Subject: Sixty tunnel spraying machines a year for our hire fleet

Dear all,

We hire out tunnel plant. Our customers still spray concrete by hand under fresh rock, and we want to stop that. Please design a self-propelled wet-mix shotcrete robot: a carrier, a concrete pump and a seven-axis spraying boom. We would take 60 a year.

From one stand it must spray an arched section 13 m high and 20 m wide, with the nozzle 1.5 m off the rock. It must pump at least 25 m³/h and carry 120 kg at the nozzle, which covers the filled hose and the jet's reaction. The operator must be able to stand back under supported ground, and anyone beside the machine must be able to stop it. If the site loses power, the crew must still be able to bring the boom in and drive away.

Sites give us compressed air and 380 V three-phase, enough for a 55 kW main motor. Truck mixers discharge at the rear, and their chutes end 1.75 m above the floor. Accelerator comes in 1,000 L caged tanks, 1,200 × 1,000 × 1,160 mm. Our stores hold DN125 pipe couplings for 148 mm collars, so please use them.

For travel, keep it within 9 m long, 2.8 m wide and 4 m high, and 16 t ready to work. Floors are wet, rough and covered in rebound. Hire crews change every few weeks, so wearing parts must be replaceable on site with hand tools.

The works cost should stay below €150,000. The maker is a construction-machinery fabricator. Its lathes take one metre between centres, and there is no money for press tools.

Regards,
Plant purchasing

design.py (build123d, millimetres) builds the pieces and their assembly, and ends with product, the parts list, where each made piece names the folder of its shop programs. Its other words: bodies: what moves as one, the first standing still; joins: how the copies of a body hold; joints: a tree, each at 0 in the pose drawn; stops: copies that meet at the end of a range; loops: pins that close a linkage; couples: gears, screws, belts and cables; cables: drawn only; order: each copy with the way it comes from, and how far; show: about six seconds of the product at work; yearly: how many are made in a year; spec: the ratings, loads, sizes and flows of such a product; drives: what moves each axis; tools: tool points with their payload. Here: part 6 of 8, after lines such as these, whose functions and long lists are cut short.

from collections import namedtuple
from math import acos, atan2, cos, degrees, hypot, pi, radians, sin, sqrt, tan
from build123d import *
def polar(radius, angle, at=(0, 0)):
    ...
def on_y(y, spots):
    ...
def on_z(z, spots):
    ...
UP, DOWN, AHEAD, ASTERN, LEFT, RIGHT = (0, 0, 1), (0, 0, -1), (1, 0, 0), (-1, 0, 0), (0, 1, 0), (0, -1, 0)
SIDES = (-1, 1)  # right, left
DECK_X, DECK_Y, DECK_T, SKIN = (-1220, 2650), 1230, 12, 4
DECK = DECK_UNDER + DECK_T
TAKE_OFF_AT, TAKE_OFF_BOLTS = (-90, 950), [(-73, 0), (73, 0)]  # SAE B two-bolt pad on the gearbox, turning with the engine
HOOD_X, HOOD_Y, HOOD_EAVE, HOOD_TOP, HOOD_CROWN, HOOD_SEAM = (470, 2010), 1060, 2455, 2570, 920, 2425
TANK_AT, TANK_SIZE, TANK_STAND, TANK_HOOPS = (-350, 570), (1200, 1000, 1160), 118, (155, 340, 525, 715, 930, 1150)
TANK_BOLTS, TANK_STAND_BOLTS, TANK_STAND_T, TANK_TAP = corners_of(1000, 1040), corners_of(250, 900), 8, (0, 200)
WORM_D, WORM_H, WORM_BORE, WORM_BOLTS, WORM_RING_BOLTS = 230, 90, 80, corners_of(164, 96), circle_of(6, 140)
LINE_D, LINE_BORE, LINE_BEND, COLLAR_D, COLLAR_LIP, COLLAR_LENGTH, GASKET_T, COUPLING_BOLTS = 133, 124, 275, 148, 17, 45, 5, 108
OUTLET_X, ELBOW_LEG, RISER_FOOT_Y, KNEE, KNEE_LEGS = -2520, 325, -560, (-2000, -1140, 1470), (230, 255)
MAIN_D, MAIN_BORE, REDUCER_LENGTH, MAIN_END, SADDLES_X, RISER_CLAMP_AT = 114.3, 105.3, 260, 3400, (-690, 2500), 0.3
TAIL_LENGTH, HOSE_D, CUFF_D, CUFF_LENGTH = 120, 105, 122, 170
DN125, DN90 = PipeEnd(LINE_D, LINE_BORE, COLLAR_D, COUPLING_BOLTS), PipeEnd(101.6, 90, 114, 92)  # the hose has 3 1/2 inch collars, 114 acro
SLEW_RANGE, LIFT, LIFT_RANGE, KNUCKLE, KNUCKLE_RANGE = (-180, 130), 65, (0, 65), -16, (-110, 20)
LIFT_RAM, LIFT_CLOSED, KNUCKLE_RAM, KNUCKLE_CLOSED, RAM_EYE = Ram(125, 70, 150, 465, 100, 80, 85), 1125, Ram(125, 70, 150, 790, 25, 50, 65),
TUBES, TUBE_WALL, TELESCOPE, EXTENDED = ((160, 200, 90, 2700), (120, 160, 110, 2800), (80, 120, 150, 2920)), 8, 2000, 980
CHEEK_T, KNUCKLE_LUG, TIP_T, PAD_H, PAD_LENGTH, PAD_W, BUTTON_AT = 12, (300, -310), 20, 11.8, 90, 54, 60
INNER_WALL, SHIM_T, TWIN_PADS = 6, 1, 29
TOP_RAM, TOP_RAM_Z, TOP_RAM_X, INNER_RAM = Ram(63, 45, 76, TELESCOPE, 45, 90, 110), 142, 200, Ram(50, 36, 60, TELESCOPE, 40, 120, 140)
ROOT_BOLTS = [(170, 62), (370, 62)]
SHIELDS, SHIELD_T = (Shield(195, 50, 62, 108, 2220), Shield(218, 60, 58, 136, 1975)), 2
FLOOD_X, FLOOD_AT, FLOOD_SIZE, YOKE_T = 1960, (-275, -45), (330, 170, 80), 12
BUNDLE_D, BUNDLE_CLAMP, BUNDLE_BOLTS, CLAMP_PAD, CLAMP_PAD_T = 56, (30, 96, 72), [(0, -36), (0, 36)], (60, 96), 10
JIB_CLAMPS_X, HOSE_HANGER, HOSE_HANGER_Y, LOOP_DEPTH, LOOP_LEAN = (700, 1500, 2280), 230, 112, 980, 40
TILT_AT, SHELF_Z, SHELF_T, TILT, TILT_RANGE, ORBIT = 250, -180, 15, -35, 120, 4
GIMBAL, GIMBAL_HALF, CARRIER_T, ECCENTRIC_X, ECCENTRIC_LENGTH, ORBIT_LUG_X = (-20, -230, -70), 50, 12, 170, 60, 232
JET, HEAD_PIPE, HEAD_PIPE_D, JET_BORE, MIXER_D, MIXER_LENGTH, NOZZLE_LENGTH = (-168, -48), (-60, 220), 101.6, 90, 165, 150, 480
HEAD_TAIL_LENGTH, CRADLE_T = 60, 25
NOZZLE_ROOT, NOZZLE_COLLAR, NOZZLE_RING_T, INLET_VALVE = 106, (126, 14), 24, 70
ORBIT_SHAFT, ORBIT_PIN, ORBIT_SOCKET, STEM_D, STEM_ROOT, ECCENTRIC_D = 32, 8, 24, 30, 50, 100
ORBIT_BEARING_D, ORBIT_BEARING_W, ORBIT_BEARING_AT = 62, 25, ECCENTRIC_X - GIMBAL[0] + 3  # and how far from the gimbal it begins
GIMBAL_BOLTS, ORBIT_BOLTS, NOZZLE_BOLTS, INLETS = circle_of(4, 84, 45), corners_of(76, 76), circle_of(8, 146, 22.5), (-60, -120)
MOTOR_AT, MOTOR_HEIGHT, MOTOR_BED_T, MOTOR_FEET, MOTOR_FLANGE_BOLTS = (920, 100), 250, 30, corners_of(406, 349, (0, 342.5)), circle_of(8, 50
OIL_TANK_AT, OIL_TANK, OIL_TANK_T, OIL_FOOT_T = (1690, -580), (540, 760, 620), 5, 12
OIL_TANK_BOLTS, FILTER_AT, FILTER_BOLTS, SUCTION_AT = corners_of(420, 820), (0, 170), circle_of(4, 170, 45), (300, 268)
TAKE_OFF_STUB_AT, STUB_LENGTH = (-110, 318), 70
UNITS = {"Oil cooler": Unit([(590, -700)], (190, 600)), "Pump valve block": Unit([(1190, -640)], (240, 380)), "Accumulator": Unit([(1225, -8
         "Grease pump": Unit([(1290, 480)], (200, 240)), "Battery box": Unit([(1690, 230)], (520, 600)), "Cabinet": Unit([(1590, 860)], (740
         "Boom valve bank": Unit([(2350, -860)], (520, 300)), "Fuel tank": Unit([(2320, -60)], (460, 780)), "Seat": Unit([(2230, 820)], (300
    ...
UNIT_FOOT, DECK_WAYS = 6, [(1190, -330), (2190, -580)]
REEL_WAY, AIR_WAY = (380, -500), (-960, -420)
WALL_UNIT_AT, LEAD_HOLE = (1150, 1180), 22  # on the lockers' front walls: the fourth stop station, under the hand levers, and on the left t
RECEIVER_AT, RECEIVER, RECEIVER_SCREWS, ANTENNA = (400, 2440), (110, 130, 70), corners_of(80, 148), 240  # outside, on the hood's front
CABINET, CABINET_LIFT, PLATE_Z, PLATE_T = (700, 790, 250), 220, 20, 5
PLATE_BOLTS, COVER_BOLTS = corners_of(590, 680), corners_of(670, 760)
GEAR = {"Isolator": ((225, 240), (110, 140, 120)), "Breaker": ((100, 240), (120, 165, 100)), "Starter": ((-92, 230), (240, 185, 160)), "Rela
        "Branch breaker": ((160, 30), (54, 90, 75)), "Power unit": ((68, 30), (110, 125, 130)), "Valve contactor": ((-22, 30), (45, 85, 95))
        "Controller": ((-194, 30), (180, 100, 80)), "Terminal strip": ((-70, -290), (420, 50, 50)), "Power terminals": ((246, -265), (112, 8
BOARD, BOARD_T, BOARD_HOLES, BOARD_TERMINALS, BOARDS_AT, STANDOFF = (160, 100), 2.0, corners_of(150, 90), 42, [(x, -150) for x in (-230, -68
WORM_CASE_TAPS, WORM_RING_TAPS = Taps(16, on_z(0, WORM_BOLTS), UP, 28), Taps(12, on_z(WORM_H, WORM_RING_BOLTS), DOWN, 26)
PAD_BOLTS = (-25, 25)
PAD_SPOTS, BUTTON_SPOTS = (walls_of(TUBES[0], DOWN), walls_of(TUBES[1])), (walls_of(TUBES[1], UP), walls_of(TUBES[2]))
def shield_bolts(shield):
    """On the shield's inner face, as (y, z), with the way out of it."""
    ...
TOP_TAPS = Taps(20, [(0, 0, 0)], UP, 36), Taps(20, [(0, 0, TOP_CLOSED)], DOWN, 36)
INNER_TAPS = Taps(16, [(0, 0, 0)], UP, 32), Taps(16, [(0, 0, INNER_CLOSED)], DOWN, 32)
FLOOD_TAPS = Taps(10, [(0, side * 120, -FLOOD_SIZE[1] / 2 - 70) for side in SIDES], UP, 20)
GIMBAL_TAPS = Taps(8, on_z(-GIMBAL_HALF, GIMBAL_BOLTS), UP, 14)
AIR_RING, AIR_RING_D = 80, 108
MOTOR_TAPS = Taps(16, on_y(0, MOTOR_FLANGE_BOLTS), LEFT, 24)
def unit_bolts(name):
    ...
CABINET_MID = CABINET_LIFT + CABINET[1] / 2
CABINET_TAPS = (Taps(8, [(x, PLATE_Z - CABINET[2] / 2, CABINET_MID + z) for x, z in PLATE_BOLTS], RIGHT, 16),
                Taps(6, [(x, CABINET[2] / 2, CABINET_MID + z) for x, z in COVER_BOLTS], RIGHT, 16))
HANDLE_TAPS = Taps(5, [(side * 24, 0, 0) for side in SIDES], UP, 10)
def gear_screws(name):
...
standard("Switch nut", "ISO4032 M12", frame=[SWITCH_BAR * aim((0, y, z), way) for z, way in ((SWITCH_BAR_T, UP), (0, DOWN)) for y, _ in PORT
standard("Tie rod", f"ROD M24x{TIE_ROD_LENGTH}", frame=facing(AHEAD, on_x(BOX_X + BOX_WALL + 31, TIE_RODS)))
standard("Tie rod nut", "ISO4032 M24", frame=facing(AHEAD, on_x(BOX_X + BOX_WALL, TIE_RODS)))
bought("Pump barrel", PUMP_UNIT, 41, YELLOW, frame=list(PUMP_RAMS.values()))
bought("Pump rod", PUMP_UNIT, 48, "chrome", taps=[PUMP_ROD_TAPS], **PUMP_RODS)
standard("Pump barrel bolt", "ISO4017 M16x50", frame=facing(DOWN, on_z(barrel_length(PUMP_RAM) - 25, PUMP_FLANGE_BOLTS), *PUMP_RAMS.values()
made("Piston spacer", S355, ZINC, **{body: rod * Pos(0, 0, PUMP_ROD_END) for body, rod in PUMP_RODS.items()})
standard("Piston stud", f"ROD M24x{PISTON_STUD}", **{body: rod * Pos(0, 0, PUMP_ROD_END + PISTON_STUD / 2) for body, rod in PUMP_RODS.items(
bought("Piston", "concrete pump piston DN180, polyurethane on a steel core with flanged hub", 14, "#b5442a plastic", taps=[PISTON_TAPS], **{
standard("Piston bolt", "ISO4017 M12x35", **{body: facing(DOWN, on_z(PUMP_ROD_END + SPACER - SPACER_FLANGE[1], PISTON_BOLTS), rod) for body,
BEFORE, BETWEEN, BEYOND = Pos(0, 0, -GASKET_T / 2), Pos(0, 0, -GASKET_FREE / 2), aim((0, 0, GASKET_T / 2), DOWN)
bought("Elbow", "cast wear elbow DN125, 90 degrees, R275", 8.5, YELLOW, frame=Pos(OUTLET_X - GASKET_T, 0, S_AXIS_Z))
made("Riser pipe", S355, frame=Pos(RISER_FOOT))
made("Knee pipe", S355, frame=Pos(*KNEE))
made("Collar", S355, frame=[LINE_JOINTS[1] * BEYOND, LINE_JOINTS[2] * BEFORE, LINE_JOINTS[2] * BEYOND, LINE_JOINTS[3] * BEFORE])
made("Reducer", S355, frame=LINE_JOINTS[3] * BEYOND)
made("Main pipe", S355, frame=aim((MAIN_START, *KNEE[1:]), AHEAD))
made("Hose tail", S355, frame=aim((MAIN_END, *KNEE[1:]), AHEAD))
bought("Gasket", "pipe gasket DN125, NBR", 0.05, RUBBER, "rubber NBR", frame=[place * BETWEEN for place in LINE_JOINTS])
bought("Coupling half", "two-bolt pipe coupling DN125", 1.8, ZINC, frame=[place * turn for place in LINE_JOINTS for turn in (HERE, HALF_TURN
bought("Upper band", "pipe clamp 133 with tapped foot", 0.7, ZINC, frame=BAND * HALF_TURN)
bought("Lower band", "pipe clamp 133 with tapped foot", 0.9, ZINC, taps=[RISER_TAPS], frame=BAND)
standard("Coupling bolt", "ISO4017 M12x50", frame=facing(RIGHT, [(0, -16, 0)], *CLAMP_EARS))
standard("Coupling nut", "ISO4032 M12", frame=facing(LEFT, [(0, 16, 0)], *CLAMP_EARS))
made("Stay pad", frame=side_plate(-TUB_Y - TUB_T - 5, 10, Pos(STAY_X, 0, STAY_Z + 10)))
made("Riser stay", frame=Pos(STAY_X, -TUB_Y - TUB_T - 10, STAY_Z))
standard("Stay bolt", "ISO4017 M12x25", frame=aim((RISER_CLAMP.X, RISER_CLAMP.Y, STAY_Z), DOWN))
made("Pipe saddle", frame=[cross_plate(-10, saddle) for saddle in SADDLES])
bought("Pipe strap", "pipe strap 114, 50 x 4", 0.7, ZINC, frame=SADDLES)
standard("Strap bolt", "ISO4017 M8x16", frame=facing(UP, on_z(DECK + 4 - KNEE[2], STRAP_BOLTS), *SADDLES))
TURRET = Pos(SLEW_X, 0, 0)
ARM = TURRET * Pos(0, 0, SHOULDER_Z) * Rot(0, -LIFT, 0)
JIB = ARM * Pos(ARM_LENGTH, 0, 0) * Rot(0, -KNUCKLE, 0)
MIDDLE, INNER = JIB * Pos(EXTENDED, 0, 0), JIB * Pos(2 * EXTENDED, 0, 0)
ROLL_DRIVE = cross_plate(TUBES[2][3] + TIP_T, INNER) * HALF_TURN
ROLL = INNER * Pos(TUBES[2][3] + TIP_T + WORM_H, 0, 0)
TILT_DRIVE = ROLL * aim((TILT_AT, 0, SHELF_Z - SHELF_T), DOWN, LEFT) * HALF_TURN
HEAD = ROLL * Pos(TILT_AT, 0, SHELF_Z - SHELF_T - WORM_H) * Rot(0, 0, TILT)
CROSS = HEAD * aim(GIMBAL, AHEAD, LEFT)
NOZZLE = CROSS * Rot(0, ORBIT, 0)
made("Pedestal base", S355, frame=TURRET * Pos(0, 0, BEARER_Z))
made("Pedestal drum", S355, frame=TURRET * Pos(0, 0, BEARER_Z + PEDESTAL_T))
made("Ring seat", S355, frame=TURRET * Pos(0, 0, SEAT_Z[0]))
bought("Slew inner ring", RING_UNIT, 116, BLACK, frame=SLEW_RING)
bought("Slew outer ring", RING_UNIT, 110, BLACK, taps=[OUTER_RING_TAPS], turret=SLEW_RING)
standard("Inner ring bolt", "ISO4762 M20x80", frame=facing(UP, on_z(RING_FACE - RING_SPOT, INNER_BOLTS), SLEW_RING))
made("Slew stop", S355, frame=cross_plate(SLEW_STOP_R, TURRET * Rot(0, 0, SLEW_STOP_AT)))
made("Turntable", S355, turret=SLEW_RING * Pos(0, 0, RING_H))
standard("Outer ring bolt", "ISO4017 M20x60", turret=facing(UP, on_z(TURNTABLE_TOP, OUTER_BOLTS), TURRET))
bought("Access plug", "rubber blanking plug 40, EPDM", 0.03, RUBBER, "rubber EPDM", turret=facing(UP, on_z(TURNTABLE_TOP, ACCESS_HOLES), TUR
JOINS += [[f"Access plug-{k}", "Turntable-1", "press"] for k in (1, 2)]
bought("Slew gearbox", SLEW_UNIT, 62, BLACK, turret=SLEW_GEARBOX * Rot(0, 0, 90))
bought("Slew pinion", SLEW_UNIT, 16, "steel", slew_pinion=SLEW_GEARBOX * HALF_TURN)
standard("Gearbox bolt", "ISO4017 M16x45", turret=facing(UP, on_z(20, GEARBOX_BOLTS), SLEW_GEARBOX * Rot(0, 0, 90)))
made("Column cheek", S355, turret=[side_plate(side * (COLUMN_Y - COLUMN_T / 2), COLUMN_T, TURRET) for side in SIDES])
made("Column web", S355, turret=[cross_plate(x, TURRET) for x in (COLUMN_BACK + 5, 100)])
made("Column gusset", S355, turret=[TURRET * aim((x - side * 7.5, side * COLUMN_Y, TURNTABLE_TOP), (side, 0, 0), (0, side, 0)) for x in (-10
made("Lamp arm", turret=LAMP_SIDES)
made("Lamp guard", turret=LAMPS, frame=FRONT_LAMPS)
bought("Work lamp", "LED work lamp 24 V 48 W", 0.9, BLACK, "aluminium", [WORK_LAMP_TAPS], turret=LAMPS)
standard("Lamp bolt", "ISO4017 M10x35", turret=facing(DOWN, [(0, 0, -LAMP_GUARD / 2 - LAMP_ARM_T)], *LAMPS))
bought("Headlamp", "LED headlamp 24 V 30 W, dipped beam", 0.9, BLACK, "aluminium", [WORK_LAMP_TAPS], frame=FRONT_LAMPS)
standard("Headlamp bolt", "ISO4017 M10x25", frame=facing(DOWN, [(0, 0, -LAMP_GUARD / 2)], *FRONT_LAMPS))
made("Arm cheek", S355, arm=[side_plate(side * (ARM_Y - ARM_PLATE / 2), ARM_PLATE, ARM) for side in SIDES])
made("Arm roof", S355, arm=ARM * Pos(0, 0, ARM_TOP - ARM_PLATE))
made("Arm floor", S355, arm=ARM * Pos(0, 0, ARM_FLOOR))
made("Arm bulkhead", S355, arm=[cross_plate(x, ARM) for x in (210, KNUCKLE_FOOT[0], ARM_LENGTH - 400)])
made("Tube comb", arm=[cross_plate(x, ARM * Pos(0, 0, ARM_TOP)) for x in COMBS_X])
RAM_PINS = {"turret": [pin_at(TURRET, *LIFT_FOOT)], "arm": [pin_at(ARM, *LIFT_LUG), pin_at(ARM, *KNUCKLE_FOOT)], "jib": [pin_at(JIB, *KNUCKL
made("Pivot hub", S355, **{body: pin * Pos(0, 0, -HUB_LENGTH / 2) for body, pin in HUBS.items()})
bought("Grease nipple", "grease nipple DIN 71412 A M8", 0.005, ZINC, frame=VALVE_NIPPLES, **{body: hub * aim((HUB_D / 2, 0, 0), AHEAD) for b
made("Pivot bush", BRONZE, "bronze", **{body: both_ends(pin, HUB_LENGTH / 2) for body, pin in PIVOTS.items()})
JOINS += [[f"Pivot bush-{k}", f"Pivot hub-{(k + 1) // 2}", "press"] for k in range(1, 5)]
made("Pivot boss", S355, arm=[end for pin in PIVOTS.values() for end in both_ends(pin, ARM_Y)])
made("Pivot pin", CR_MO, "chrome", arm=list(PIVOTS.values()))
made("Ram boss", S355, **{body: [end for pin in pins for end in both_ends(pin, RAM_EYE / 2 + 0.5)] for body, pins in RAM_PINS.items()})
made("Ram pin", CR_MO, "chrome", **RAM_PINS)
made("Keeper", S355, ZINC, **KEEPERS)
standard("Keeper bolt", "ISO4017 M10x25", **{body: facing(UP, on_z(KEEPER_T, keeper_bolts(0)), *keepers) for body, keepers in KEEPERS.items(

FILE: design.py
joint("lift", "hinge", "turret", "arm", ARM, RIGHT, range=[end - LIFT for end in LIFT_RANGE])
joint("knuckle", "hinge", "arm", "jib", JIB, RIGHT, range=[end - KNUCKLE for end in KNUCKLE_RANGE])
for name, ram, closed, on, foot, moves, eye, kg, rated, speed in (
        ("Lift", LIFT_RAM, LIFT_CLOSED, "turret", RAM_PINS["turret"][0], "arm", RAM_PINS["arm"][0], (48, 36), 80000, 3),
        ("Knuckle", KNUCKLE_RAM, KNUCKLE_CLOSED, "arm", RAM_PINS["arm"][1], "jib", RAM_PINS["jib"][0], (50, 35), 42000, 5)):
    way, body = eye.position - foot.position, name.lower()
    line = aim(foot.position, way, way.cross(Vector(RIGHT if name == "Lift" else LEFT)))  # the lift's valve faces the column, the knuckle's the floor
    cylinder = f"hydraulic cylinder {ram.bore}/{ram.rod} x {ram.stroke} with bushed eyes and counterbalance valve"
    bought(f"{name} barrel", cylinder, kg[0], YELLOW, **{f"{body}_barrel": line})
    bought(f"{name} rod", cylinder, kg[1], "chrome", **{f"{body}_rod": line * Pos(0, 0, way.length - closed)})
    joint(f"{body} cylinder", "hinge", on, f"{body}_barrel", foot)
    ram_slide(f"{body} stroke", f"{body}_barrel", f"{body}_rod", line, ram, way.length - closed, f"{name} barrel-1", f"{name} rod-1")
    LOOPS.append({"between": [f"{body}_rod", moves], "at": point(eye), "axis": list(LEFT)})
    # At 210 bar the cylinder gives 258 kN; its shortest lever is 310 at the lift and 168 at the knuckle
    drive(body, f"{name} barrel-1", f"{name} rod-1", rated, 1.25 * rated, speed)

# Telescope
STAGES = {"jib": JIB, "middle": MIDDLE, "inner": INNER}
MOUTHS = {body: [STAGES[body] * aim((tube[3] - PAD_LENGTH / 2, *at), way, AHEAD) for at, way in spots] for body, tube, spots in zip(("jib", "middle"), TUBES, PAD_SPOTS)}
TOP_RAM_FOOT, INNER_RAM_FOOT = cross_plate(TOP_RAM_X, JIB * Pos(0, 0, TOP_RAM_Z)), cross_plate(TUBES[1][2] + 30, MIDDLE)
TIPS = {"middle": MIDDLE * Pos(TUBES[1][3] + TIP_T, 0, 0), "inner": INNER * Pos(TUBES[2][3] + TIP_T, 0, 0)}
FLOOD = JIB * Pos(FLOOD_X, *FLOOD_AT)
SLING_EYES = {"jib": JIB * Pos(137, -TUBES[0][0] / 2 - CHEEK_T - 5, -221) * Rot(0, 33, 0), "middle": MIDDLE * Pos(TUBES[1][3] + TIP_T / 2, 0, -100) * Rot(0, 0, 90)}
made("Outer tube", S355, jib=JIB)
made("Middle tube", S355, middle=MIDDLE)
made("Inner tube", S355, inner=INNER)
made("Jib cheek", S355, jib=[side_plate(side * (TUBES[0][0] + CHEEK_T) / 2, CHEEK_T, JIB) for side in SIDES])
made("Top ram lug", S355, jib=cross_plate(TOP_RAM_X - TIP_T, JIB))
made("Mouth collar", S355, jib=cross_plate(TUBES[0][3] - PAD_LENGTH / 2 - TIP_T / 2, JIB))
made("Root cover", jib=JIB)
standard("Root cover bolt", "ISO4017 M6x12", jib=[place for side in SIDES for place in facing((0, side, 0), on_y(side * (TUBES[0][0] / 2 + CHEEK_T + SKIN), ROOT_BOLTS), JIB)])
made("Flood yoke", jib=JIB * Pos(FLOOD_X, 0, 0))
bought("Floodlight", "LED floodlight 24 V 100 W", 3.2, "#23363a paint", "aluminium", [FLOOD_TAPS], jib=FLOOD)
standard("Flood bolt", "ISO4017 M10x30", jib=facing(DOWN, [(x, y, z - YOKE_T) for x, y, z in FLOOD_TAPS.spots], FLOOD))
made("Sling eye", S355, **{body: side_plate(0, 10, eye) for body, eye in SLING_EYES.items()})
made("Tail plate", S355, middle=INNER_RAM_FOOT * Pos(0, 0, -15))
made("Middle flange", S355, middle=cross_plate(-TIP_T, TIPS["middle"]))
made("Inner flange", S355, inner=cross_plate(-TIP_T, TIPS["inner"]))
CLAMP_SEATS = {"jib": [JIB * aim((x, TUBES[0][0] / 2, 0), LEFT, AHEAD) for x in JIB_CLAMPS_X],
               "middle": [MIDDLE * aim((TUBES[1][3] - HOSE_HANGER + CLAMP_PAD[0] / 2, HOSE_HANGER_Y, 0), LEFT, AHEAD)],
               "inner": [INNER * aim((TUBES[2][3] - CLAMP_PAD[0] / 2, HOSE_HANGER_Y, 0), LEFT, AHEAD)]}
made("Clamp pad", S355, jib=CLAMP_SEATS["jib"], inner=CLAMP_SEATS["inner"])
made("Hose hanger", S355, middle=CLAMP_SEATS["middle"])
bought("Bundle clamp", "split hose clamp 56 to DIN 3015, PP with cover plate", 0.15, "#1c1d1e plastic", "PP", **{body: [seat * Pos(0, 0, CLAMP_PAD_T) for seat in seats] for body, seats in CLAMP_SEATS.items()})
standard("Bundle bolt", "ISO4017 M8x80", **{body: facing(UP, on_z(CLAMP_PAD_T + BUNDLE_CLAMP[2], BUNDLE_BOLTS), *seats) for body, seats in CLAMP_SEATS.items()})
made("Middle shield", middle=TIPS["middle"])
made("Inner shield", inner=TIPS["inner"])
standard("Shield bolt", "ISO4017 M8x12", **{body: [tip * aim(Vector(-TIP_T / 2, *at) + way * SHIELD_T, way) for at, way in shield_bolts(shield)]
                                           for (body, tip), shield in zip(TIPS.items(), SHIELDS)})
made("Tail button", BRONZE, "bronze", **{body: [STAGES[body] * aim((tube[2] + BUTTON_AT, *at), way) for at, way in spots] for body, tube, spots in zip(TIPS, TUBES[1:], BUTTON_SPOTS)})
made("Pad shim", "stainless steel 304", "stainless steel", **{body: [wall * Pos(0, 0, -TUBE_WALL - SHIM_T) for wall in walls] for body, walls in MOUTHS.items()})
made("Mouth pad", BRONZE, "bronze", **{body: [wall * Pos(0, 0, -TUBE_WALL - PAD_H) for wall in walls] for body, walls in MOUTHS.items()})
standard("Pad bolt", "ISO4017 M6x16", **{body: facing(UP, [(x, 0, 0) for x in PAD_BOLTS], *walls) for body, walls in MOUTHS.items()})
for name, ram, taps, foot, on, moves, kg in (("Top", TOP_RAM, TOP_TAPS, TOP_RAM_FOOT, "jib", "middle", (27, 31)), ("Inner", INNER_RAM, INNER_TAPS, INNER_RAM_FOOT, "middle", "inner", (17, 21))):
    cylinder = f"hydraulic cylinder {ram.bore}/{ram.rod} x {ram.stroke} with counterbalance valve, tapped at both ends" + ", fed through its rod" * (name == "Inner")
    bought(f"{name} barrel", cylinder, kg[0], YELLOW, taps=taps[:1], **{on: foot})
    bought(f"{name} rod", cylinder, kg[1], "chrome", taps=taps[1:], **{moves: foot * Pos(0, 0, EXTENDED)})
    ram_slide(f"{moves} telescope", on, moves, foot, ram, EXTENDED, f"{name} barrel-1", f"{name} rod-1", 100, 150)
standard("Top ram bolt", "ISO4017 M20x50", jib=facing(DOWN, [(0, 0, -TIP_T)], TOP_RAM_FOOT), middle=facing(AHEAD, [(0, 0, TOP_RAM_Z)], TIPS["middle"]))
standard("Inner ram bolt", "ISO4017 M16x45", middle=facing(DOWN, [(0, 0, -15)], INNER_RAM_FOOT), inner=facing(AHEAD, [(0, 0, 0)], TIPS["inner"]))

# Head
TILT_RING = HEAD * aim((0, 0, WORM_H), DOWN, AHEAD)
ORBIT_MOTOR, JET_LINE = CROSS * Pos(0, 0, ORBIT_LUG_X + CARRIER_T - GIMBAL[0]), NOZZLE * Pos(*JET)
MIXER, YOKES = JET_LINE * Pos(0, 0, HEAD_PIPE[1]), {"head": CROSS * Rot(0, 0, 90), "nozzle": NOZZLE * Rot(180, 0, 0)}
NIPPLES = [MIXER * aim((*polar(MIXER_D / 2, angle), MIXER_LENGTH - AIR_RING / 2), (*polar(1, angle), 0)) for angle in INLETS]
HEAD_UNIT = WORM_UNIT + " and two-cam limit switch"
bought("Head drive case", HEAD_UNIT, 17.5, YELLOW, taps=[WORM_CASE_TAPS], inner=ROLL_DRIVE, roll=TILT_DRIVE)
bought("Head drive ring", HEAD_UNIT, 7, DARK, taps=[WORM_RING_TAPS], roll=ROLL_DRIVE, head=TILT_RING)
standard("Head drive bolt", "ISO4017 M16x40", inner=facing(DOWN, on_z(-TIP_T, WORM_BOLTS), ROLL_DRIVE), roll=facing(DOWN, on_z(-SHELF_T, WORM_BOLTS), TILT_DRIVE))
standard("Head ring bolt", "ISO4017 M12x35", roll=facing(UP, on_z(WORM_H + SHELF_T, WORM_RING_BOLTS), ROLL_DRIVE), head=facing(UP, on_z(WORM_H + CARRIER_T, WORM_RING_BOLTS), TILT_RING))
made("Roll plate", S355, roll=cross_plate(0, ROLL))
made("Roll shelf", S355, roll=ROLL * Pos(0, 0, SHELF_Z - SHELF_T))
made("Roll rib", S355, roll=[side_plate(side * 98, 10, ROLL) for side in SIDES])
made("Carrier", S355, head=HEAD * Pos(0, 0, -CARRIER_T))
made("Gimbal lug", S355, head=CROSS * Pos(0, 0, -GIMBAL_HALF - CARRIER_T))
made("Orbit lug", S355, head=ORBIT_MOTOR * Pos(0, 0, -CARRIER_T))
GIMBAL_UNIT, ORBIT_UNIT = "flanged universal joint 100", "orbital motor 80 cm3 with needle bearings for 8 kN, shaft 32 with cross hole 8"
bought("Gimbal yoke", GIMBAL_UNIT, 0.9, BLACK, taps=[GIMBAL_TAPS], **YOKES)
bought("Gimbal cross", GIMBAL_UNIT, 0.3, "steel", cross=CROSS)
standard("Gimbal bolt", "ISO4017 M8x25", head=facing(DOWN, on_z(-GIMBAL_HALF - CARRIER_T, GIMBAL_BOLTS), YOKES["head"]))
standard("Cradle bolt", "ISO4017 M8x35", nozzle=facing(DOWN, on_z(-GIMBAL_HALF - CRADLE_T, GIMBAL_BOLTS), YOKES["nozzle"]))
bought("Orbit motor", ORBIT_UNIT, 5, BLACK, head=ORBIT_MOTOR)
bought("Orbit shaft", ORBIT_UNIT, 0.5, "steel", eccentric=ORBIT_MOTOR)
standard("Orbit bolt", "ISO4017 M10x25", head=facing(UP, on_z(12, ORBIT_BOLTS), ORBIT_MOTOR))
made("Eccentric", C45, ZINC, eccentric=CROSS * Pos(0, 0, ECCENTRIC_X - GIMBAL[0]))

standard("Orbit pin", "ISO2338 8x80", eccentric=PLACES["Eccentric"][0] * aim((0, -40, ECCENTRIC_LENGTH - ORBIT_SOCKET / 2), LEFT))
ORBIT_BEARING = "sealed spherical roller bearing BS2-2206-2RS, 30 x 62 x 25"
bought("Orbit outer ring", ORBIT_BEARING, 0.2, "steel", eccentric=NOZZLE * Pos(0, 0, ORBIT_BEARING_AT))
bought("Orbit inner ring", ORBIT_BEARING, 0.14, "steel", nozzle=NOZZLE * Pos(0, 0, ORBIT_BEARING_AT))
JOINS += [["Orbit pin-1", "Eccentric-1", "press"], ["Orbit outer ring-1", "Eccentric-1", "press"], ["Orbit inner ring-1", "Stem-1", "press"]]
made("Cradle", S355, nozzle=NOZZLE * Pos(0, 0, GIMBAL_HALF))
made("Stem", S355, nozzle=NOZZLE * Pos(0, 0, GIMBAL_HALF))
made("Head pipe", S355, nozzle=JET_LINE * Pos(0, 0, HEAD_PIPE[0]))
made("Head tail", S355, nozzle=JET_LINE * aim((0, 0, HEAD_PIPE[0]), DOWN))
made("Mixing body", S355, nozzle=MIXER)
made("Air ring", "acetal (POM)", "#e8e4d8 plastic", nozzle=MIXER * Pos(0, 0, MIXER_LENGTH - AIR_RING))
bought("Non-return valve", "non-return valve M24, bore 18, 100 bar, with hose nipple", 0.35, ZINC, nozzle=NIPPLES)
male_thread("Non-return valve", 24, 0, -19)
bought("Nozzle", "shotcrete nozzle 90 to 50 with collar, wire-reinforced polyurethane, 85 bar", 1.4, "#c9b24a plastic", "plastic", nozzle=MIXER * Pos(0, 0, MIXER_LENGTH))
made("Nozzle ring", S355, nozzle=MIXER * Pos(0, 0, MIXER_LENGTH))
standard("Nozzle bolt", "ISO4017 M8x35", nozzle=facing(UP, on_z(MIXER_LENGTH + NOZZLE_RING_T, NOZZLE_BOLTS), MIXER))
# Each of the hose's two couplings lies about its gasket, with z toward the hose
HOSE_ENDS = {"frame": aim((MAIN_END + TAIL_LENGTH + GASKET_T / 2, *KNEE[1:]), AHEAD, UP), "nozzle": JET_LINE * aim((0, 0, HEAD_PIPE[0] - HEAD_TAIL_LENGTH - GASKET_T / 2), DOWN, AHEAD)}
bought("Hose cuff", "wire-reinforced concrete hose 3 1/2 inch, 85 bar: its swaged steel end with collar", 5, ZINC, **{body: end * BEYOND for body, end in HOSE_ENDS.items()})
bought("Hose gasket", "pipe gasket DN90, NBR", 0.03, RUBBER, "rubber NBR", **{body: end * BETWEEN for body, end in HOSE_ENDS.items()})
bought("Hose clamp", "two-bolt pipe coupling DN90", 1.3, ZINC, **{body: [end, end * HALF_TURN] for body, end in HOSE_ENDS.items()})
standard("Hose clamp bolt", "ISO4017 M12x50", **{body: facing(RIGHT, [(side * DN90.bolts, -16, 0) for side in SIDES], end) for body, end in HOSE_ENDS.items()})
standard("Hose clamp nut", "ISO4032 M12", **{body: facing(LEFT, [(side * DN90.bolts, 16, 0) for side in SIDES], end) for body, end in HOSE_ENDS.items()})
# The limit switch on each worm tells the controller to shut that valve at either end of the range, before the hoses are wrung
joint("head roll", "hinge", "inner", "roll", ROLL_DRIVE, range=[-180, 180])
joint("head tilt", "hinge", "roll", "head", HEAD, range=[-TILT_RANGE - TILT, TILT_RANGE - TILT])
joint("orbit", "hinge", "head", "eccentric", ORBIT_MOTOR)
joint("gimbal pitch", "hinge", "head", "cross", CROSS, AHEAD)
joint("gimbal yaw", "hinge", "cross", "nozzle", CROSS, LEFT)
LOOPS.append({"between": ["eccentric", "nozzle"], "at": point(NOZZLE, 0, 0, ORBIT_BEARING_AT + ORBIT_BEARING_W / 2), "axis": heading(NOZZLE, UP)})
drive("head roll", "Head drive case-1", "Head drive ring-1", 1500, 2000, 25)
drive("head tilt", "Head drive case-2", "Head drive ring-2", 1500, 2000, 25)
drive("orbit", "Orbit motor-1", "Orbit shaft-1", 100, 150, 360, False)


# Power pack
MOTOR = Pos(*MOTOR_AT, DECK + MOTOR_BED_T + MOTOR_HEIGHT)
PUMPS, OIL = MOTOR * aim((0, 0, 0), RIGHT, AHEAD), Pos(*OIL_TANK_AT, DECK + OIL_FOOT_T)
FILTER = OIL * Pos(*FILTER_AT, OIL_TANK[2] + 10)
MOTOR_UNIT, PUMP_SET = "three-phase motor IEC 250M B35, 55 kW, 380 V, 1480 rpm", "pump set 112 + 71 + 20 + 16 cm3 with power limiter, bell housing and coupling"
made("Motor bed", frame=[MOTOR * Pos(x, 0, -MOTOR_HEIGHT - MOTOR_BED_T) for x, _ in MOTOR_FEET[::2]])
bought("Motor", MOTOR_UNIT, 300, "#4a6a86 paint", "cast iron", [MOTOR_TAPS], frame=MOTOR)
bought("Motor shaft", MOTOR_UNIT, 115, "steel", pump_shaft=MOTOR)
standard("Motor bolt", "ISO4017 M20x50", frame=facing(UP, on_z(30 - MOTOR_HEIGHT, MOTOR_FEET), MOTOR))
bought("Pump stack", PUMP_SET, 190, BLACK, "cast iron", frame=PUMPS)
bought("Pump shaft", PUMP_SET, 20, "steel", pump_shaft=PUMPS)
standard("Bell housing bolt", "ISO4017 M16x40", frame=facing(UP, on_z(20, MOTOR_FLANGE_BOLTS), PUMPS))
joint("oil pumps", "hinge", "frame", "pump_shaft", PUMPS)
drive("oil pumps", "Motor-1", "Motor shaft-1", 355, 780, 8880, False)
made("Oil tank shell", frame=OIL)
made("Oil tank back", frame=cross_plate(-OIL_TANK[0] / 2, OIL))
made("Oil tank front", frame=cross_plate(OIL_TANK[0] / 2 - OIL_TANK_T, OIL))
made("Oil tank lid", frame=OIL * Pos(0, 0, OIL_TANK[2]))
made("Oil tank foot", frame=[OIL * Pos(x, 0, -OIL_FOOT_T) for x, _ in OIL_TANK_BOLTS[::2]])
made("Suction stub", frame=OIL * aim((-OIL_TANK[0] / 2, *SUCTION_AT), ASTERN))
made("Take-off stub", frame=OIL * aim((*TAKE_OFF_STUB_AT, 0), DOWN))
standard("Oil tank bolt", "ISO4017 M12x25", frame=facing(UP, on_z(0, OIL_TANK_BOLTS), OIL))
bought("Return filter", "tank-top return filter 10 um with filler, breather, level and blockage switches", 7, BLACK, "aluminium", frame=FILTER)
standard("Filter bolt", "ISO4017 M8x25", frame=facing(UP, on_z(12, FILTER_BOLTS), FILTER))

# Units on the deck
STANDS = {name: [Pos(*spot, DECK) for spot in unit.spots] for name, unit in UNITS.items()}
WALL_STANDS = {name: aim((DECK_X[1], side * WALL_UNIT_AT[0], WALL_UNIT_AT[1]), AHEAD, LEFT) for name, side in zip(("Stop station", "Horn"), SIDES)}
for name, stand in WALL_STANDS.items():
    STANDS[name].append(stand)
ENCLOSURE = "steel enclosure 700 x 790 x 250, IP65, on a floor stand"
for name, what, kg, finish in (
        ("Oil cooler", "air-blast oil cooler 20 kW with 24 V 250 W fan", 58, BLACK),
        ("Pump valve block", "concrete pump valve block: main, shift, agitator, dosing and loop make-up valves, reliefs, pressure sender, 24 V coils", 85, BLACK),
        ("Accumulator", "bladder accumulator 10 L, 330 bar, with dump valve", 45, BLACK),
        ("Grease pump", "central grease pump 4 L, 24 V 60 W", 12, GREY),
        ("Battery box", "two 12 V 150 Ah batteries in a box, with main switch and fuse", 105, BLACK),
        ("Boom valve bank", "valve bank: eight proportional sections with 24 V 0.8 A coils, seven hand-lever sections, two inlets with check valves, relief 210 bar", 70, BLACK),
        ("Fuel tank", "diesel tank 120 L", 38, BLACK),
        ("Seat", "suspension seat", 32, BLACK),
        ("Steering column", "hydrostatic steering unit with column and wheel", 16, BLACK),
        ("Brake pedal", "two-circuit air brake treadle valve with 24 V stop-lamp switch", 2.5, BLACK),
        ("Throttle pedal", "electronic throttle pedal 24 V", 1.2, BLACK),
        ("Drive console", "drive console: key, light and horn switches, gear selector with reversing contact, parking brake valve with 24 V vent solenoid", 9, BLACK),
        ("Dosing pump", "hose pump 700 L/h with orbital motor", 62, DARK),
        ("Air valve set", "air regulator DN50 with 24 V shut-off valve and claw coupling", 14, DARK),
        ("Horn", "electric horn 24 V 48 W", 0.6, BLACK),
        ("Reversing alarm", "reversing alarm 24 V 12 W, 107 dB", 0.5, BLACK),
        ("Local panel", "control station 24 V, IP65: start, stop, reset, local or radio, pump forward and reverse, pressure display", 4, GREY),
        ("Radio transmitter", "radio remote transmitter with stop button, in its 24 V charging cradle", 2.8, DARK),
        ("Stop station", "emergency stop station, two break contacts, IP65", 0.4, "#c0281e plastic")):
    bought(name, what, kg, finish, frame=STANDS[name])
bought("Cabinet", ENCLOSURE, 42, "#cfd0cb paint", taps=CABINET_TAPS, frame=STANDS["Cabinet"])
for name, stands in STANDS.items():
    standard(f"{name} bolt", "ISO4017 M8x16", frame=facing(UP, on_z(UNIT_FOOT, unit_bolts(name)), *stands))
standard("Wall nut", "ISO4032 M8", frame=facing(DOWN, on_z(-SKIN, unit_bolts("Horn")), *WALL_STANDS.values()))
DECK_HOLES = [(8, [(x + u, y + v) for name in UNITS for x, y in UNITS[name].spots for u, v in unit_bolts(name)]),
              (8, [point(place)[:2] for name in ("Hood", "Tank stand", "Strap", "Hatch") for place in PLACES[f"{name} bolt"]]),
              (12, [point(place)[:2] for name in ("Reel stand", "Oil tank") for place in PLACES[f"{name} bolt"]]), (170, DECK_WAYS), (130, [AIR_WAY]),
              (80, [REEL_WAY, point(PLACES["Take-off stub"][0])[:2]])]
RADIO = aim((HOOD_X[1], *RECEIVER_AT), AHEAD, LEFT)
bought("Radio receiver", "radio remote receiver 24 V, IP65, with whip antenna, CAN and two stop contacts", 0.9, DARK, "plastic", frame=RADIO)
standard("Receiver screw", "ISO7045 M5x10", frame=facing(UP, on_z(4, RECEIVER_SCREWS), RADIO))

# Cabinet
PLATE = STANDS["Cabinet"][0] * aim((0, PLATE_Z - CABINET[2] / 2, CABINET_MID), LEFT, ASTERN)
COVER, BOARDS = PLATE * Pos(0, 0, CABINET[2] - PLATE_Z), [PLATE * Pos(*at, STANDOFF) for at in BOARDS_AT]
made("Mounting plate", S235, ZINC, frame=PLATE)
standard("Plate bolt", "ISO4017 M8x16", frame=facing(UP, on_z(PLATE_T, PLATE_BOLTS), PLATE))
for name, what, kg in (
        ("Isolator", "main isolator 3-pole 160 A with terminal shrouds and earth terminal", 1.2), ("Breaker", "earth-leakage circuit breaker 125 A, 30 mA", 2.1),
        ("Starter", "star-delta starter 55 kW with overload and phase relays, 24 V coils", 7), ("Power unit", "power supply 380 V to 24 V 40 A", 1.6),
        ("Safety relay", "two-channel safety relay 24 V", 0.3), ("Controller", "PLC 24 V, 16 inputs, 24 PWM and 8 switching outputs, CAN", 0.6),
        ("Relay block", "block of four fused relays 24 V 16 A", 0.3), ("Branch breaker", "miniature circuit breaker 3-pole C6", 0.4),
        ("Valve contactor", "safety contactor 24 V DC 40 A with mirror contact", 0.6),
        ("Power terminals", "shrouded power terminal block 35 mm2, 690 V 125 A, six ways and earth", 0.7), ("Terminal strip", "24 V terminal strip with earth bar and fuses, 60 ways", 1.4)):
    bought(name, what, kg, "#8f9496 plastic", "plastic", frame=PLATE * Pos(*GEAR[name][0], PLATE_T))
standard("Switchgear screw", "ISO7045 M5x10", frame=facing(UP, on_z(PLATE_T + 4, [spot for name in GEAR for spot in gear_screws(name)]), PLATE))
standard("Board post", f"STANDOFF M3x{STANDOFF}", frame=facing(UP, on_z(0, BOARD_POSTS), PLATE))
JOINS += [[f"Board post-{k}", "Mounting plate-1", "press"] for k in range(1, len(BOARD_POSTS) + 1)]
made("Valve driver", "FR4", "green plastic", frame=BOARDS)
standard("Board screw", "ISO7045 M3x8", frame=facing(UP, on_z(BOARD_T, BOARD_HOLES), *BOARDS))
bought("Cabinet cover", ENCLOSURE, 10, "#cfd0cb paint", frame=COVER)
HANDLE = COVER * Pos(*GEAR["Isolator"][0], 3)
bought("Isolator handle", "padlockable door handle with shaft for the main isolator, IP65", 0.2, "#c0281e plastic", "plastic", [HANDLE_TAPS], frame=HANDLE)
standard("Handle screw", "ISO7045 M5x10", frame=facing(DOWN, [(x, y, -3) for x, y, _ in HANDLE_TAPS.spots], HANDLE))
standard("Cabinet cover bolt", "ISO4017 M6x16", frame=facing(UP, on_z(3, COVER_BOLTS), COVER))


# Welds: each copy, and those that are welded to it
WELDS = {
    "Guide leg-1": "Cable guide-1, Guide bar-2",
    "Cable guide-1": "Guide bar-1, Guide leg-2",
    "Guide bar-2": "Guide leg-2",
    "Second leaf-1": "Lap tab-1",
    "Second leaf-2": "Lap tab-2",
    "Foot-1": "Foot rib-1, Foot rib-2, Foot socket-1",
    "Foot socket-1": "Foot rib-1, Foot rib-2",
    "Foot-2": "Foot rib-3, Foot rib-4, Foot socket-2",
    "Foot socket-2": "Foot rib-3, Foot rib-4",
    "Leg-3": "Hose shield-1, Leg cap-3, Leg lug-1, Leg lug-2, Leg plate-3, Outrigger beam-1",
    "Leg cap-3": "Hose shield-1",
    "Foot-3": "Foot rib-5, Foot rib-6, Foot socket-3",
    "Foot socket-3": "Foot rib-5, Foot rib-6",
    "Leg-4": "Hose shield-2, Leg cap-4, Leg lug-3, Leg lug-4, Leg plate-4, Outrigger beam-2",
    "Leg cap-4": "Hose shield-2",
    "Foot-4": "Foot rib-7, Foot rib-8, Foot socket-4",
    "Foot socket-4": "Foot rib-7, Foot rib-8",
    "Tub front-1": "Hopper arm-1, Hopper arm-2, Left tub side-1, Right tub side-1, S-boss-1, Shift post-1, Shift post-2, Tub floor-1, Tub frame-1, Tube seat-1, Tube seat-2",
    "Right tub side-1": "Agitator pad-1, Stay pad-1, Tub back-1, Tub floor-1, Tub frame-1",
    "Left tub side-1": "Agitator pad-2, Tub back-1, Tub floor-1, Tub frame-1",
    "Tub back-1": "Outlet pad-1, Tub floor-1, Tub frame-1",
    "Tub floor-1": "Drain seat-1",
    "Tub frame-1": "Flare back-1, Flare side-1, Flare side-2, Grate lug-1, Grate lug-2, Grate lug-3, Grate lug-4, Grate post-1, Grate post-2, Splash wall-1",
    "Cheek post-1": "Cheek hook-1",
    "Flare side-1": "Cheek post-1, Flare back-1, Grate stop-1, Side rim-1, Splash wall-1",
    "Flare side-2": "Cheek post-2, Flare back-1, Side rim-2, Splash wall-1",
    "Flare back-1": "Back rim-1",
    "Stay pad-1": "Riser stay-1",
    "S-tube-1": "Ring holder-1, S-arm-1, S-journal-1",
    "S-arm-1": "Ring holder-1, S-hub plate-1",
    "Ring holder-1": "S-hub plate-1, S-hub plate-2, S-hub plate-3",
    "S-hub plate-1": "S-hub plate-2",
    "S-hub plate-2": "S-hub plate-3",
    "Outlet housing-1": "Outlet cone-1, Outlet flange-1",
    "Crank-1": "Crank hub-1, Crank pin-1, Crank pin-2",
    "Agitator tube-1": "Agitator socket-1, Agitator socket-2, Paddle-1, Paddle-2, Paddle-3, Paddle-4",
    "Paddle-1": "Paddle blade-1",
    "Paddle-2": "Paddle blade-2",
    "Paddle-3": "Paddle blade-3",
    "Paddle-4": "Paddle blade-4",
    "Grate-1": "Grate eye-1, Grate eye-2, Grate handle-1, Vibrator leg-1, Vibrator leg-2",
    "Vibrator leg-1": "Vibrator shelf-1",
    "Vibrator leg-2": "Vibrator shelf-1",
    "Vibrator guard-1": "Vibrator guard-2",
    "Box back-1": "Box trough-1, Tube seat-3, Tube seat-4",
    "Box trough-1": "Box front-1",
    "Oil tank shell-1": "Oil tank back-1, Oil tank foot-1, Oil tank foot-2, Oil tank front-1, Oil tank lid-1, Take-off stub-1",
    "Oil tank back-1": "Oil tank lid-1, Suction stub-1",
    "Oil tank front-1": "Oil tank lid-1",
    "Hood side-1": "Door stop-7, Hood back-1, Hood front-1, Hood roof-1",
    "Hood side-2": "Door stop-8, Hood back-1, Hood front-1, Hood roof-1",
    "Hood back-1": "Hood roof-1",
    "Hood front-1": "Hood roof-1",
    "Turntable-1": "Column cheek-1, Column cheek-2, Column gusset-1, Column gusset-2, Column gusset-3, Column gusset-4, Column web-1, Column web-2",
    "Column web-1": "Column cheek-1, Column cheek-2",
    "Column web-2": "Column cheek-1, Column cheek-2",
    "Column cheek-1": "Column gusset-1, Column gusset-3, Lamp arm-1, Pivot hub-1, Ram boss-1",
    "Column cheek-2": "Column gusset-2, Column gusset-4, Lamp arm-2, Pivot hub-1, Ram boss-2",
    "Lamp arm-1": "Lamp guard-1",
    "Lamp arm-2": "Lamp guard-2",
    "Arm cheek-1": "Arm bulkhead-1, Arm bulkhead-2, Arm bulkhead-3, Arm floor-1, Arm roof-1, Pivot boss-1, Pivot boss-3, Ram boss-3, Ram boss-5",
    "Arm floor-1": "Arm bulkhead-1, Arm bulkhead-2, Arm bulkhead-3, Arm cheek-2",
    "Arm bulkhead-1": "Arm cheek-2, Arm roof-1",
    "Arm bulkhead-2": "Arm cheek-2, Arm roof-1",
    "Arm bulkhead-3": "Arm cheek-2, Arm roof-1",
    "Arm roof-1": "Arm cheek-2, Tube comb-1, Tube comb-2, Tube comb-3",
    "Arm cheek-2": "Pivot boss-2, Pivot boss-4, Ram boss-4, Ram boss-6",
    "Inner tube-1": "Inner flange-1",
    "Middle tube-1": "Middle flange-1, Tail plate-1",
    "Middle flange-1": "Hose hanger-1, Sling eye-2",
    "Inner flange-1": "Clamp pad-4",
    "Outer tube-1": "Clamp pad-1, Clamp pad-2, Clamp pad-3, Flood yoke-1, Jib cheek-1, Jib cheek-2, Mouth collar-1, Top ram lug-1",
    "Jib cheek-1": "Pivot hub-2, Ram boss-7, Sling eye-1, Top ram lug-1",
    "Jib cheek-2": "Pivot hub-2, Ram boss-8, Top ram lug-1",
    "Roll plate-1": "Roll rib-1, Roll rib-2, Roll shelf-1",
    "Roll shelf-1": "Roll rib-1, Roll rib-2",
    "Cradle-1": "Head pipe-1, Stem-1",
    "Head pipe-1": "Head tail-1, Mixing body-1",
    "Carrier-1": "Gimbal lug-1, Orbit lug-1",
    "Reel hub disc-1": "Reel drum-1, Reel spoke-1, Reel spoke-2, Reel spoke-3, Reel spoke-4, Reel spoke-5, Reel spoke-6, Reel spoke-7, Reel spoke-8, Reel spoke-9",
    "Reel drum-1": "Reel rim disc-1",
    "Reel rim disc-1": "Reel spoke-10, Reel spoke-11, Reel spoke-12, Reel spoke-13, Reel spoke-14, Reel spoke-15, Reel spoke-16, Reel spoke-17, Reel spoke-18",
    "Reel spoke-1": "Reel hoop-1",
    "Reel spoke-2": "Reel hoop-1",
    "Reel spoke-3": "Reel hoop-1",
    "Reel spoke-4": "Reel hoop-1",
    "Reel spoke-5": "Reel hoop-1",
    "Reel spoke-6": "Reel hoop-1",
    "Reel spoke-7": "Reel hoop-1",
    "Reel spoke-8": "Reel hoop-1",
    "Reel spoke-9": "Reel hoop-1",
    "Reel spoke-10": "Reel hoop-2",
    "Reel spoke-11": "Reel hoop-2",
    "Reel spoke-12": "Reel hoop-2",
    "Reel spoke-13": "Reel hoop-2",
    "Reel spoke-14": "Reel hoop-2",
    "Reel spoke-15": "Reel hoop-2",
    "Reel spoke-16": "Reel hoop-2",
    "Reel spoke-17": "Reel hoop-2",
    "Reel spoke-18": "Reel hoop-2",
    "Reel base-1": "Reel rib-1, Reel rib-2, Reel stand-1",
    "Reel stand-1": "Reel rib-1, Reel rib-2",
    "Riser pipe-1": "Collar-1, Collar-2",
    "Knee pipe-1": "Collar-3, Collar-4",
    "Main pipe-1": "Hose tail-1, Reducer-1",
    "Rail-1": "Belly plate-1, Box bearer-1, Cross tube-1, Cross tube-2, Cross tube-3, Front plate-1, Jack beam seat-1, Mudguard-1, Nut plate-1, Hanger pad-1, Hanger pad-2, Hanger pad-5, Hanger pad-6, Sub rail-1, Tie plate-1, Tie plate-2, Tie plate-3, Tie plate-4",
    "Cross tube-1": "Rail-2",
    "Cross tube-2": "Rail-2",
    "Cross tube-3": "Rail-2",
    "Box bearer-1": "Rail-2",
    "Rail-2": "Belly plate-1, Front plate-1, Jack beam seat-2, Mudguard-2, Nut plate-2, Hanger pad-3, Hanger pad-4, Hanger pad-7, Hanger pad-8, Sub rail-2, Tie plate-5, Tie plate-6, Tie plate-7, Tie plate-8",
    "Hanger pad-1": "Shackle block-1",
    "Hanger pad-2": "Spring hanger-1, Spring hanger-2",
    "Hanger pad-3": "Shackle block-2",
    "Hanger pad-4": "Spring hanger-3, Spring hanger-4",
    "Hanger pad-5": "Shackle block-3",
    "Hanger pad-6": "Spring hanger-5, Spring hanger-6",
    "Hanger pad-7": "Shackle block-4",
    "Hanger pad-8": "Spring hanger-7, Spring hanger-8",
    "Front plate-1": "Lamp guard-3, Lamp guard-4, Outrigger sleeve-1, Outrigger sleeve-2",
    "Outrigger sleeve-1": "Outrigger sleeve-2, Sleeve lug-1, Sleeve lug-2",
    "Outrigger sleeve-2": "Sleeve lug-3, Sleeve lug-4",
    "Sub rail-1": "Bearer-1, Bearer-2, Bearer-3, Bearer-4, Bearer-5, Bearer-6, Bearer-7, Jack beam seat-1, Jack beam-1, Mudguard-1, Pedestal base-1, Tie plate-1, Tie plate-2, Tie plate-3, Tie plate-4",
    "Sub rail-2": "Bearer-1, Bearer-2, Bearer-3, Bearer-4, Bearer-5, Bearer-6, Bearer-7, Jack beam seat-2, Jack beam-1, Mudguard-2, Pedestal base-1, Tie plate-5, Tie plate-6, Tie plate-7, Tie plate-8",
    "Jack beam seat-1": "Jack beam-1",
    "Jack beam seat-2": "Jack beam-1",
    "Jack beam-1": "Leg cap-1, Leg cap-2, Leg-1, Leg-2, Rear deck-1, Rear tray-1, Rear tray-2",
    "Bearer-1": "Rear deck-1, Skirt-1, Skirt-2",
    "Bearer-2": "Rear deck-1, Skirt-1, Skirt-2",
    "Bearer-3": "Middle deck-1, Skirt-1, Skirt-2",
    "Bearer-4": "Front deck-1, Middle deck-1, Mullion-1, Mullion-2, Skirt-1, Skirt-2",
    "Bearer-5": "Front deck-1, Skirt-1, Skirt-2",
    "Bearer-6": "Front deck-1, Skirt-1, Skirt-2",
    "Bearer-7": "Front deck-1, Skirt-1, Skirt-2, Step post-1",
    "Leg-1": "Leg cap-1, Leg plate-1",
    "Leg-2": "Leg cap-2, Leg plate-2",
    "Leg cap-1": "Rear deck-1",
    "Leg cap-2": "Rear deck-1",
    "Pedestal base-1": "Pedestal drum-1, Slew stop-1",
    "Pedestal drum-1": "Ring seat-1",
    "Rear deck-1": "Guide leg-1, Guide leg-2, Middle deck-1, Pipe saddle-1, Rear wall-1, Rear wall-2, Rest post-1, Skirt-1, Skirt-2",
    "Middle deck-1": "Front deck-1, Motor bed-1, Motor bed-2, Skirt-1, Skirt-2",
    "Front deck-1": "Front wall-1, Front wall-2, Pipe saddle-2, Short post-1, Short post-2, Skirt-1, Skirt-2",
    "Rest post-1": "Rest cap-1, Rest guard-1, Rest hook-1",
    "Rest cap-1": "Rest neck-1",
    "Rest neck-1": "Saddle-1",
    "Short post-1": "Canopy-1",
    "Short post-2": "Canopy-1",
    "Skirt-1": "Door stop-1, Door stop-2, Door stop-3, Front tray-1, Front wall-1, Mullion-1, Rear tray-1, Rear wall-1, Wheel arch-1",
    "Skirt-2": "Door stop-4, Door stop-5, Door stop-6, Front tray-2, Front wall-2, Mullion-2, Rear tray-2, Rear wall-2, Wheel arch-2",
    "Door stop-2": "Side panel-1",
    "Door stop-3": "Side panel-1",
    "Door stop-5": "Side panel-2",
    "Door stop-6": "Side panel-2",
    "Wheel arch-1": "Front tray-1, Rear tray-1",
    "Wheel arch-2": "Front tray-2, Rear tray-2",
    "Rear tray-1": "Rear bar-1, Rear wall-1",
    "Rear tray-2": "Rear bar-1, Rear wall-2",
    "Front tray-1": "Front wall-1, Step post-1",
    "Front tray-2": "Front wall-2",
    "Rear wall-1": "Rear bar-1, Visor cheek-1, Visor-1",
    "Rear wall-2": "Rear bar-1, Visor cheek-2, Visor-2",
    "Step post-1": "Front wall-1",
    "Front wall-1": "Step beam-1",
    "Visor-1": "Visor cheek-1",
    "Visor-2": "Visor cheek-2",
    "Step beam-1": "Long post-1",
    "Long post-1": "Canopy-1",
    "Hinge frame-1": "Skirt-1",
    "Hinge frame-2": "Skirt-1",
    "Hinge frame-3": "Skirt-1",
    "Hinge frame-4": "Skirt-1",
    "Hinge frame-5": "Skirt-1",
    "Hinge frame-6": "Skirt-1",
    "Hinge frame-7": "Skirt-2",
    "Hinge frame-8": "Skirt-2",
    "Hinge frame-9": "Skirt-2",
    "Hinge frame-10": "Skirt-2",
    "Hinge frame-11": "Skirt-2",
    "Hinge frame-12": "Skirt-2",
    "Hinge frame-13": "Hood side-1",
    "Hinge frame-14": "Hood side-1",
    "Hinge frame-15": "Hood side-2",
    "Hinge frame-16": "Hood side-2",
    "Hinge leaf-1": "Small door-1",
    "Hinge leaf-2": "Small door-1",
    "Hinge leaf-3": "First leaf-1",
    "Hinge leaf-4": "First leaf-1",
    "Hinge leaf-5": "Second leaf-1",
    "Hinge leaf-6": "Second leaf-1",
    "Hinge leaf-7": "Small door-2",
    "Hinge leaf-8": "Small door-2",
    "Hinge leaf-9": "First leaf-2",
    "Hinge leaf-10": "First leaf-2",
    "Hinge leaf-11": "Second leaf-2",
    "Hinge leaf-12": "Second leaf-2",
    "Hinge leaf-13": "Hood door-1",
    "Hinge leaf-14": "Hood door-1",
    "Hinge leaf-15": "Hood door-2",
    "Hinge leaf-16": "Hood door-2",
    "Strut foot-1": "Hood side-1",
    "Strut foot-2": "Hood side-2",
    "Strut head-1": "Hood door-1",
    "Strut head-2": "Hood door-2",
}
JOINS += [[copy, other, "weld"] for copy, others in WELDS.items() for other in others.split(", ")]

# ---------------------------------------------------------------- hoses and cables

FRAMES = {"turret": TURRET, "arm": ARM, "jib": JIB, "middle": MIDDLE, "inner": INNER, "roll": ROLL, "head": HEAD, "nozzle": JET_LINE}


def stations_of(route, body="frame"):
    """A route is points; a body's name puts those after it on that body, in that link's own axes."""
    stations = []
    for entry in route:
        if isinstance(entry, str):
            body = entry
        else:
            stations.append((body, Vector(point(FRAMES.get(body, HERE), *entry))))
    return stations


def ways_of(stations):
    chords = [b[1] - a[1] for a, b in zip(stations, stations[1:])]
    return [(u + v).normalized() for u, v in zip(chords[:1] + chords, chords + chords[-1:])]


def string(d, finish, stations, ways=None):
    CABLES.append({"d": d, "finish": finish, "through": [[on, [round(c, 1) for c in at], [round(c, 4) for c in way]] for (on, at), way in zip(stations, ways or ways_of(stations))]})


def lay(d, finish, *route):
    string(d, finish, stations_of(route))


def beside(stations, across, u, v=0):
    """A line that keeps u and v off the stations; u starts out along across."""
    across, line = Vector(across), []
    for (body, at), way in zip(stations, ways_of(stations)):
        across = (across - way * across.dot(way)).normalized()
        line.append((body, at + across * u + way.cross(across) * v))
    return line


def pair(d, across, *route, ends=((), ()), finish=RUBBER):
    """Flow and return, side by side and starting one across from the other; each may go on to an end of its own."""
    stations = stations_of(route)
    for side, end in zip(SIDES, ends):
        string(d, finish, beside(stations, across, side * (d + 1) / 2) + stations_of(end, stations[-1][0]))


def port(place, *at):
    return tuple(point(place, *at))


# Concrete, air and accelerator hang from the boom in two slings. The concrete hose is 13 m long, and its ends come 11.9 m apart at most:
# the spare length hangs in a bight ahead of the outriggers, which the boom draws up as it reaches
RED_HOSE, WEBBING, STEEL_TUBE = "#b5303c plastic", "#cfcfc8 plastic", "#c9a23a paint"
HOSE_START, HOSE_END = MAIN_END + TAIL_LENGTH + GASKET_T + CUFF_LENGTH, HEAD_PIPE[0] - HEAD_TAIL_LENGTH - GASKET_T - CUFF_LENGTH
HOSE = stations_of([(HOSE_START, *KNEE[1:]), (4200, -980, 1520), (4800, -500, 1510), (5150, -110, 1020), (5490, 380, 425), (6220, 590, 760), (6070, 630, 1830),
                    "jib", (-740, 200, -2060), (-540, -20, -1740), (-300, -220, -1660), (130, -400, -1700), (920, -360, -1700), "middle", (1340, -180, -1520), (1730, -150, -1370),
                    "inner", (1870, -200, -690), "nozzle", (0, 0, HOSE_END)])
HOSE_WAYS = [Vector(AHEAD), *ways_of(HOSE)[1:-1], Vector(heading(JET_LINE, UP))]
HOSE_JOINTS, HOSE_SLINGS, HOSE_TIES = (9, 12), (8, 13), (2, 4, 6, 11, 14)  # which stations have them
string(HOSE_D, RED_HOSE, HOSE, HOSE_WAYS)
string(HOSE_D + 12, "#3d4b4b plastic", HOSE[-2:], HOSE_WAYS[-2:])  # spiral guard
for k in HOSE_JOINTS:  # its three lengths meet with swaged ends in a coupling
    for d, half in ((CUFF_D, CUFF_LENGTH), (DN90.collar + 35, 28)):
        string(d, ZINC, [(HOSE[k][0], HOSE[k][1] + HOSE_WAYS[k] * side * half) for side in SIDES])
for d, start, drop, shift, angle in ((44, [(280, -320, DECK + 130), (280, -400, DECK + 130), (200, -380, DECK + 250), (20, -240, DECK + 360), (-560, -240, DECK + 420), (-760, -380, DECK + 430), (-930, -420, DECK + 180)], (-930, -420), 0, INLETS[0]),
                                     (24, [(-650, -245, DECK + 290), (-590, -255, DECK + 300), (-660, -330, DECK + 520), (-950, -400, DECK + 480), (-980, -425, DECK + 200)], (-980, -425), 45, INLETS[1])):
    inlet, y = HEAD_PIPE[1] + MIXER_LENGTH - AIR_RING / 2, -420 - shift
    under = [*start, (*drop, DECK - 60), (-780, y, 1205), (-500, y, 1205), (2600, y, 1205), (2740, y - 80, 1203), (2800, -760 - shift, 1200), (3020, -1130 - shift, 1180), (3400, -1130 - shift, 1220), (3850, -1190 - shift, 1370)]
    ahead = ["nozzle", (*polar(250, angle), -250), (*polar(275, angle), inlet - 70), *((*polar(MIXER_D / 2 + INLET_VALVE + out, angle), inlet) for out in (35, 0))]
    string(d, RUBBER, stations_of(under) + beside(HOSE, RIGHT, *polar(100, -shift))[1:-1] + stations_of(ahead))
for (body, eye), k, share in zip(SLING_EYES.items(), HOSE_SLINGS, (0.8, 0.25)):  # two straps each, joined by a shackle
    top, foot = Vector(point(eye, 0, -5, -45)), HOSE[k][1]
    link = aim(tuple(top + (foot - top) * share), tuple(foot - top), LEFT)
    ring = [(body, Vector(point(link, 35 * u, 0, 55 * v))) for u, v in (polar(1, angle) for angle in (*range(-90, 270, 45), 268))]
    string(14, WEBBING, [(body, top), ring[0]])
    string(14, ZINC, ring)
    string(22, WEBBING, [ring[4], HOSE[k]])
for k in (*HOSE_SLINGS, *HOSE_TIES):
    string(14, WEBBING, [beside(HOSE, RIGHT, *polar(r, angle))[k] for r, angle in ((130, 0), (75, 65), (60, 130), (60, 200), (80, 260), (122, 315), (130, 358))])
TAP = Vector(port(TANK, TANK_TAP[0], -TANK_SIZE[1] / 2 - 30, TANK_TAP[1]))
lay(32, RUBBER, tuple(TAP), tuple(TAP + Vector(RIGHT) * 70), (-470, -130, DECK + 240), (-560, -245, DECK + 100), (-650, -245, DECK + 90))

# Oil: the four pumps draw from the tank; the boom's oil returns straight to the filter, the concrete pump's through the cooler
SHAFT_Z, OIL_TOP = DECK + MOTOR_BED_T + MOTOR_HEIGHT, DECK + OIL_FOOT_T + OIL_TANK[2] + 10
lay(76, RUBBER, (1350, -280, SHAFT_Z), (1040, -280, SHAFT_Z))
lay(38, RUBBER, (920, -260, SHAFT_Z + 120), (930, -270, SHAFT_Z + 260), (1110, -420, SHAFT_Z + 260), (1163, -610, SHAFT_Z + 130), (1163, -620, DECK + 280))
lay(20, RUBBER, (920, -635, SHAFT_Z + 65), (940, -650, SHAFT_Z + 200), (1180, -670, SHAFT_Z + 200), (1233, -660, SHAFT_Z + 90), (1233, -660, DECK + 280))
lay(20, RUBBER, (920, -720, SHAFT_Z + 55), (940, -720, SHAFT_Z + 150), (1220, -720, SHAFT_Z + 150), (1276, -690, SHAFT_Z + 70), (1276, -690, DECK + 280))
lay(24, RUBBER, (1225, -80, DECK + 740), (1225, -110, DECK + 860), (1260, -500, DECK + 760), (1271, -620, DECK + 280))
pair(28, AHEAD, (2250, -760, 1500), (2230, -690, 1500), (2085, -620, 1480), (2050, -450, 1470), (2050, -300, 1470), (2000, -140, 1470), (1440, -120, 1470), (1380, -170, 1700),
     ends=([(1330, -400, 1980), (940, -470, SHAFT_Z + 330), (920, -480, SHAFT_Z + 100)], [(1380, -250, OIL_TOP), (1470, -380, OIL_TOP + 55), (1575, -400, OIL_TOP + 55)]))
lay(32, RUBBER, (1109, -660, DECK + 280), (1090, -700, DECK + 520), (860, -860, DECK + 900), (600, -860, DECK + 980), (550, -860, DECK + 860))
lay(32, RUBBER, (550, -520, DECK + 860), (600, -520, DECK + 980), (1200, -430, OIL_TOP + 150), (1480, -420, OIL_TOP + 55), (1575, -420, OIL_TOP + 55))

# Without mains, the diesel's pump feeds the same valve bank through its second inlet: reel, jacks, outriggers and boom
STUB_END = port(PLACES["Take-off stub"][0], 0, 0, STUB_LENGTH)
# The wire-helix suction hose sweeps over the cross tubes, straight into the port in the pump's end cover
string(48, RUBBER, stations_of([STUB_END, (1660, -222, 1120), (1850, -190, 1040), (2600, TAKE_OFF_AT[0], 1035), (2700, TAKE_OFF_AT[0], 1008), port(TAKE_OFF, 0, -30, 140)]),
       [Vector(way).normalized() for way in ((0, 0.2, -1), (1, 0.25, -1), (1, 0.15, 0), AHEAD, (1, 0, -0.6), AHEAD)])
lay(24, RUBBER, port(TAKE_OFF, -50, 0, 80), port(TAKE_OFF, -120, -10, 80), (2760, -250, 1110), (2420, -245, 1170), (2290, -245, 1290), (2265, -380, 1325), (2250, -520, 1325), (2240, -560, DECK + 30), (2200, -670, DECK + 170), (2180, -760, DECK + 180))

# Oil to the concrete pump and the dosing pump
PUMP_VALVES = [(1130 + 30 * k, -500, DECK + 110) for k in range(5)]
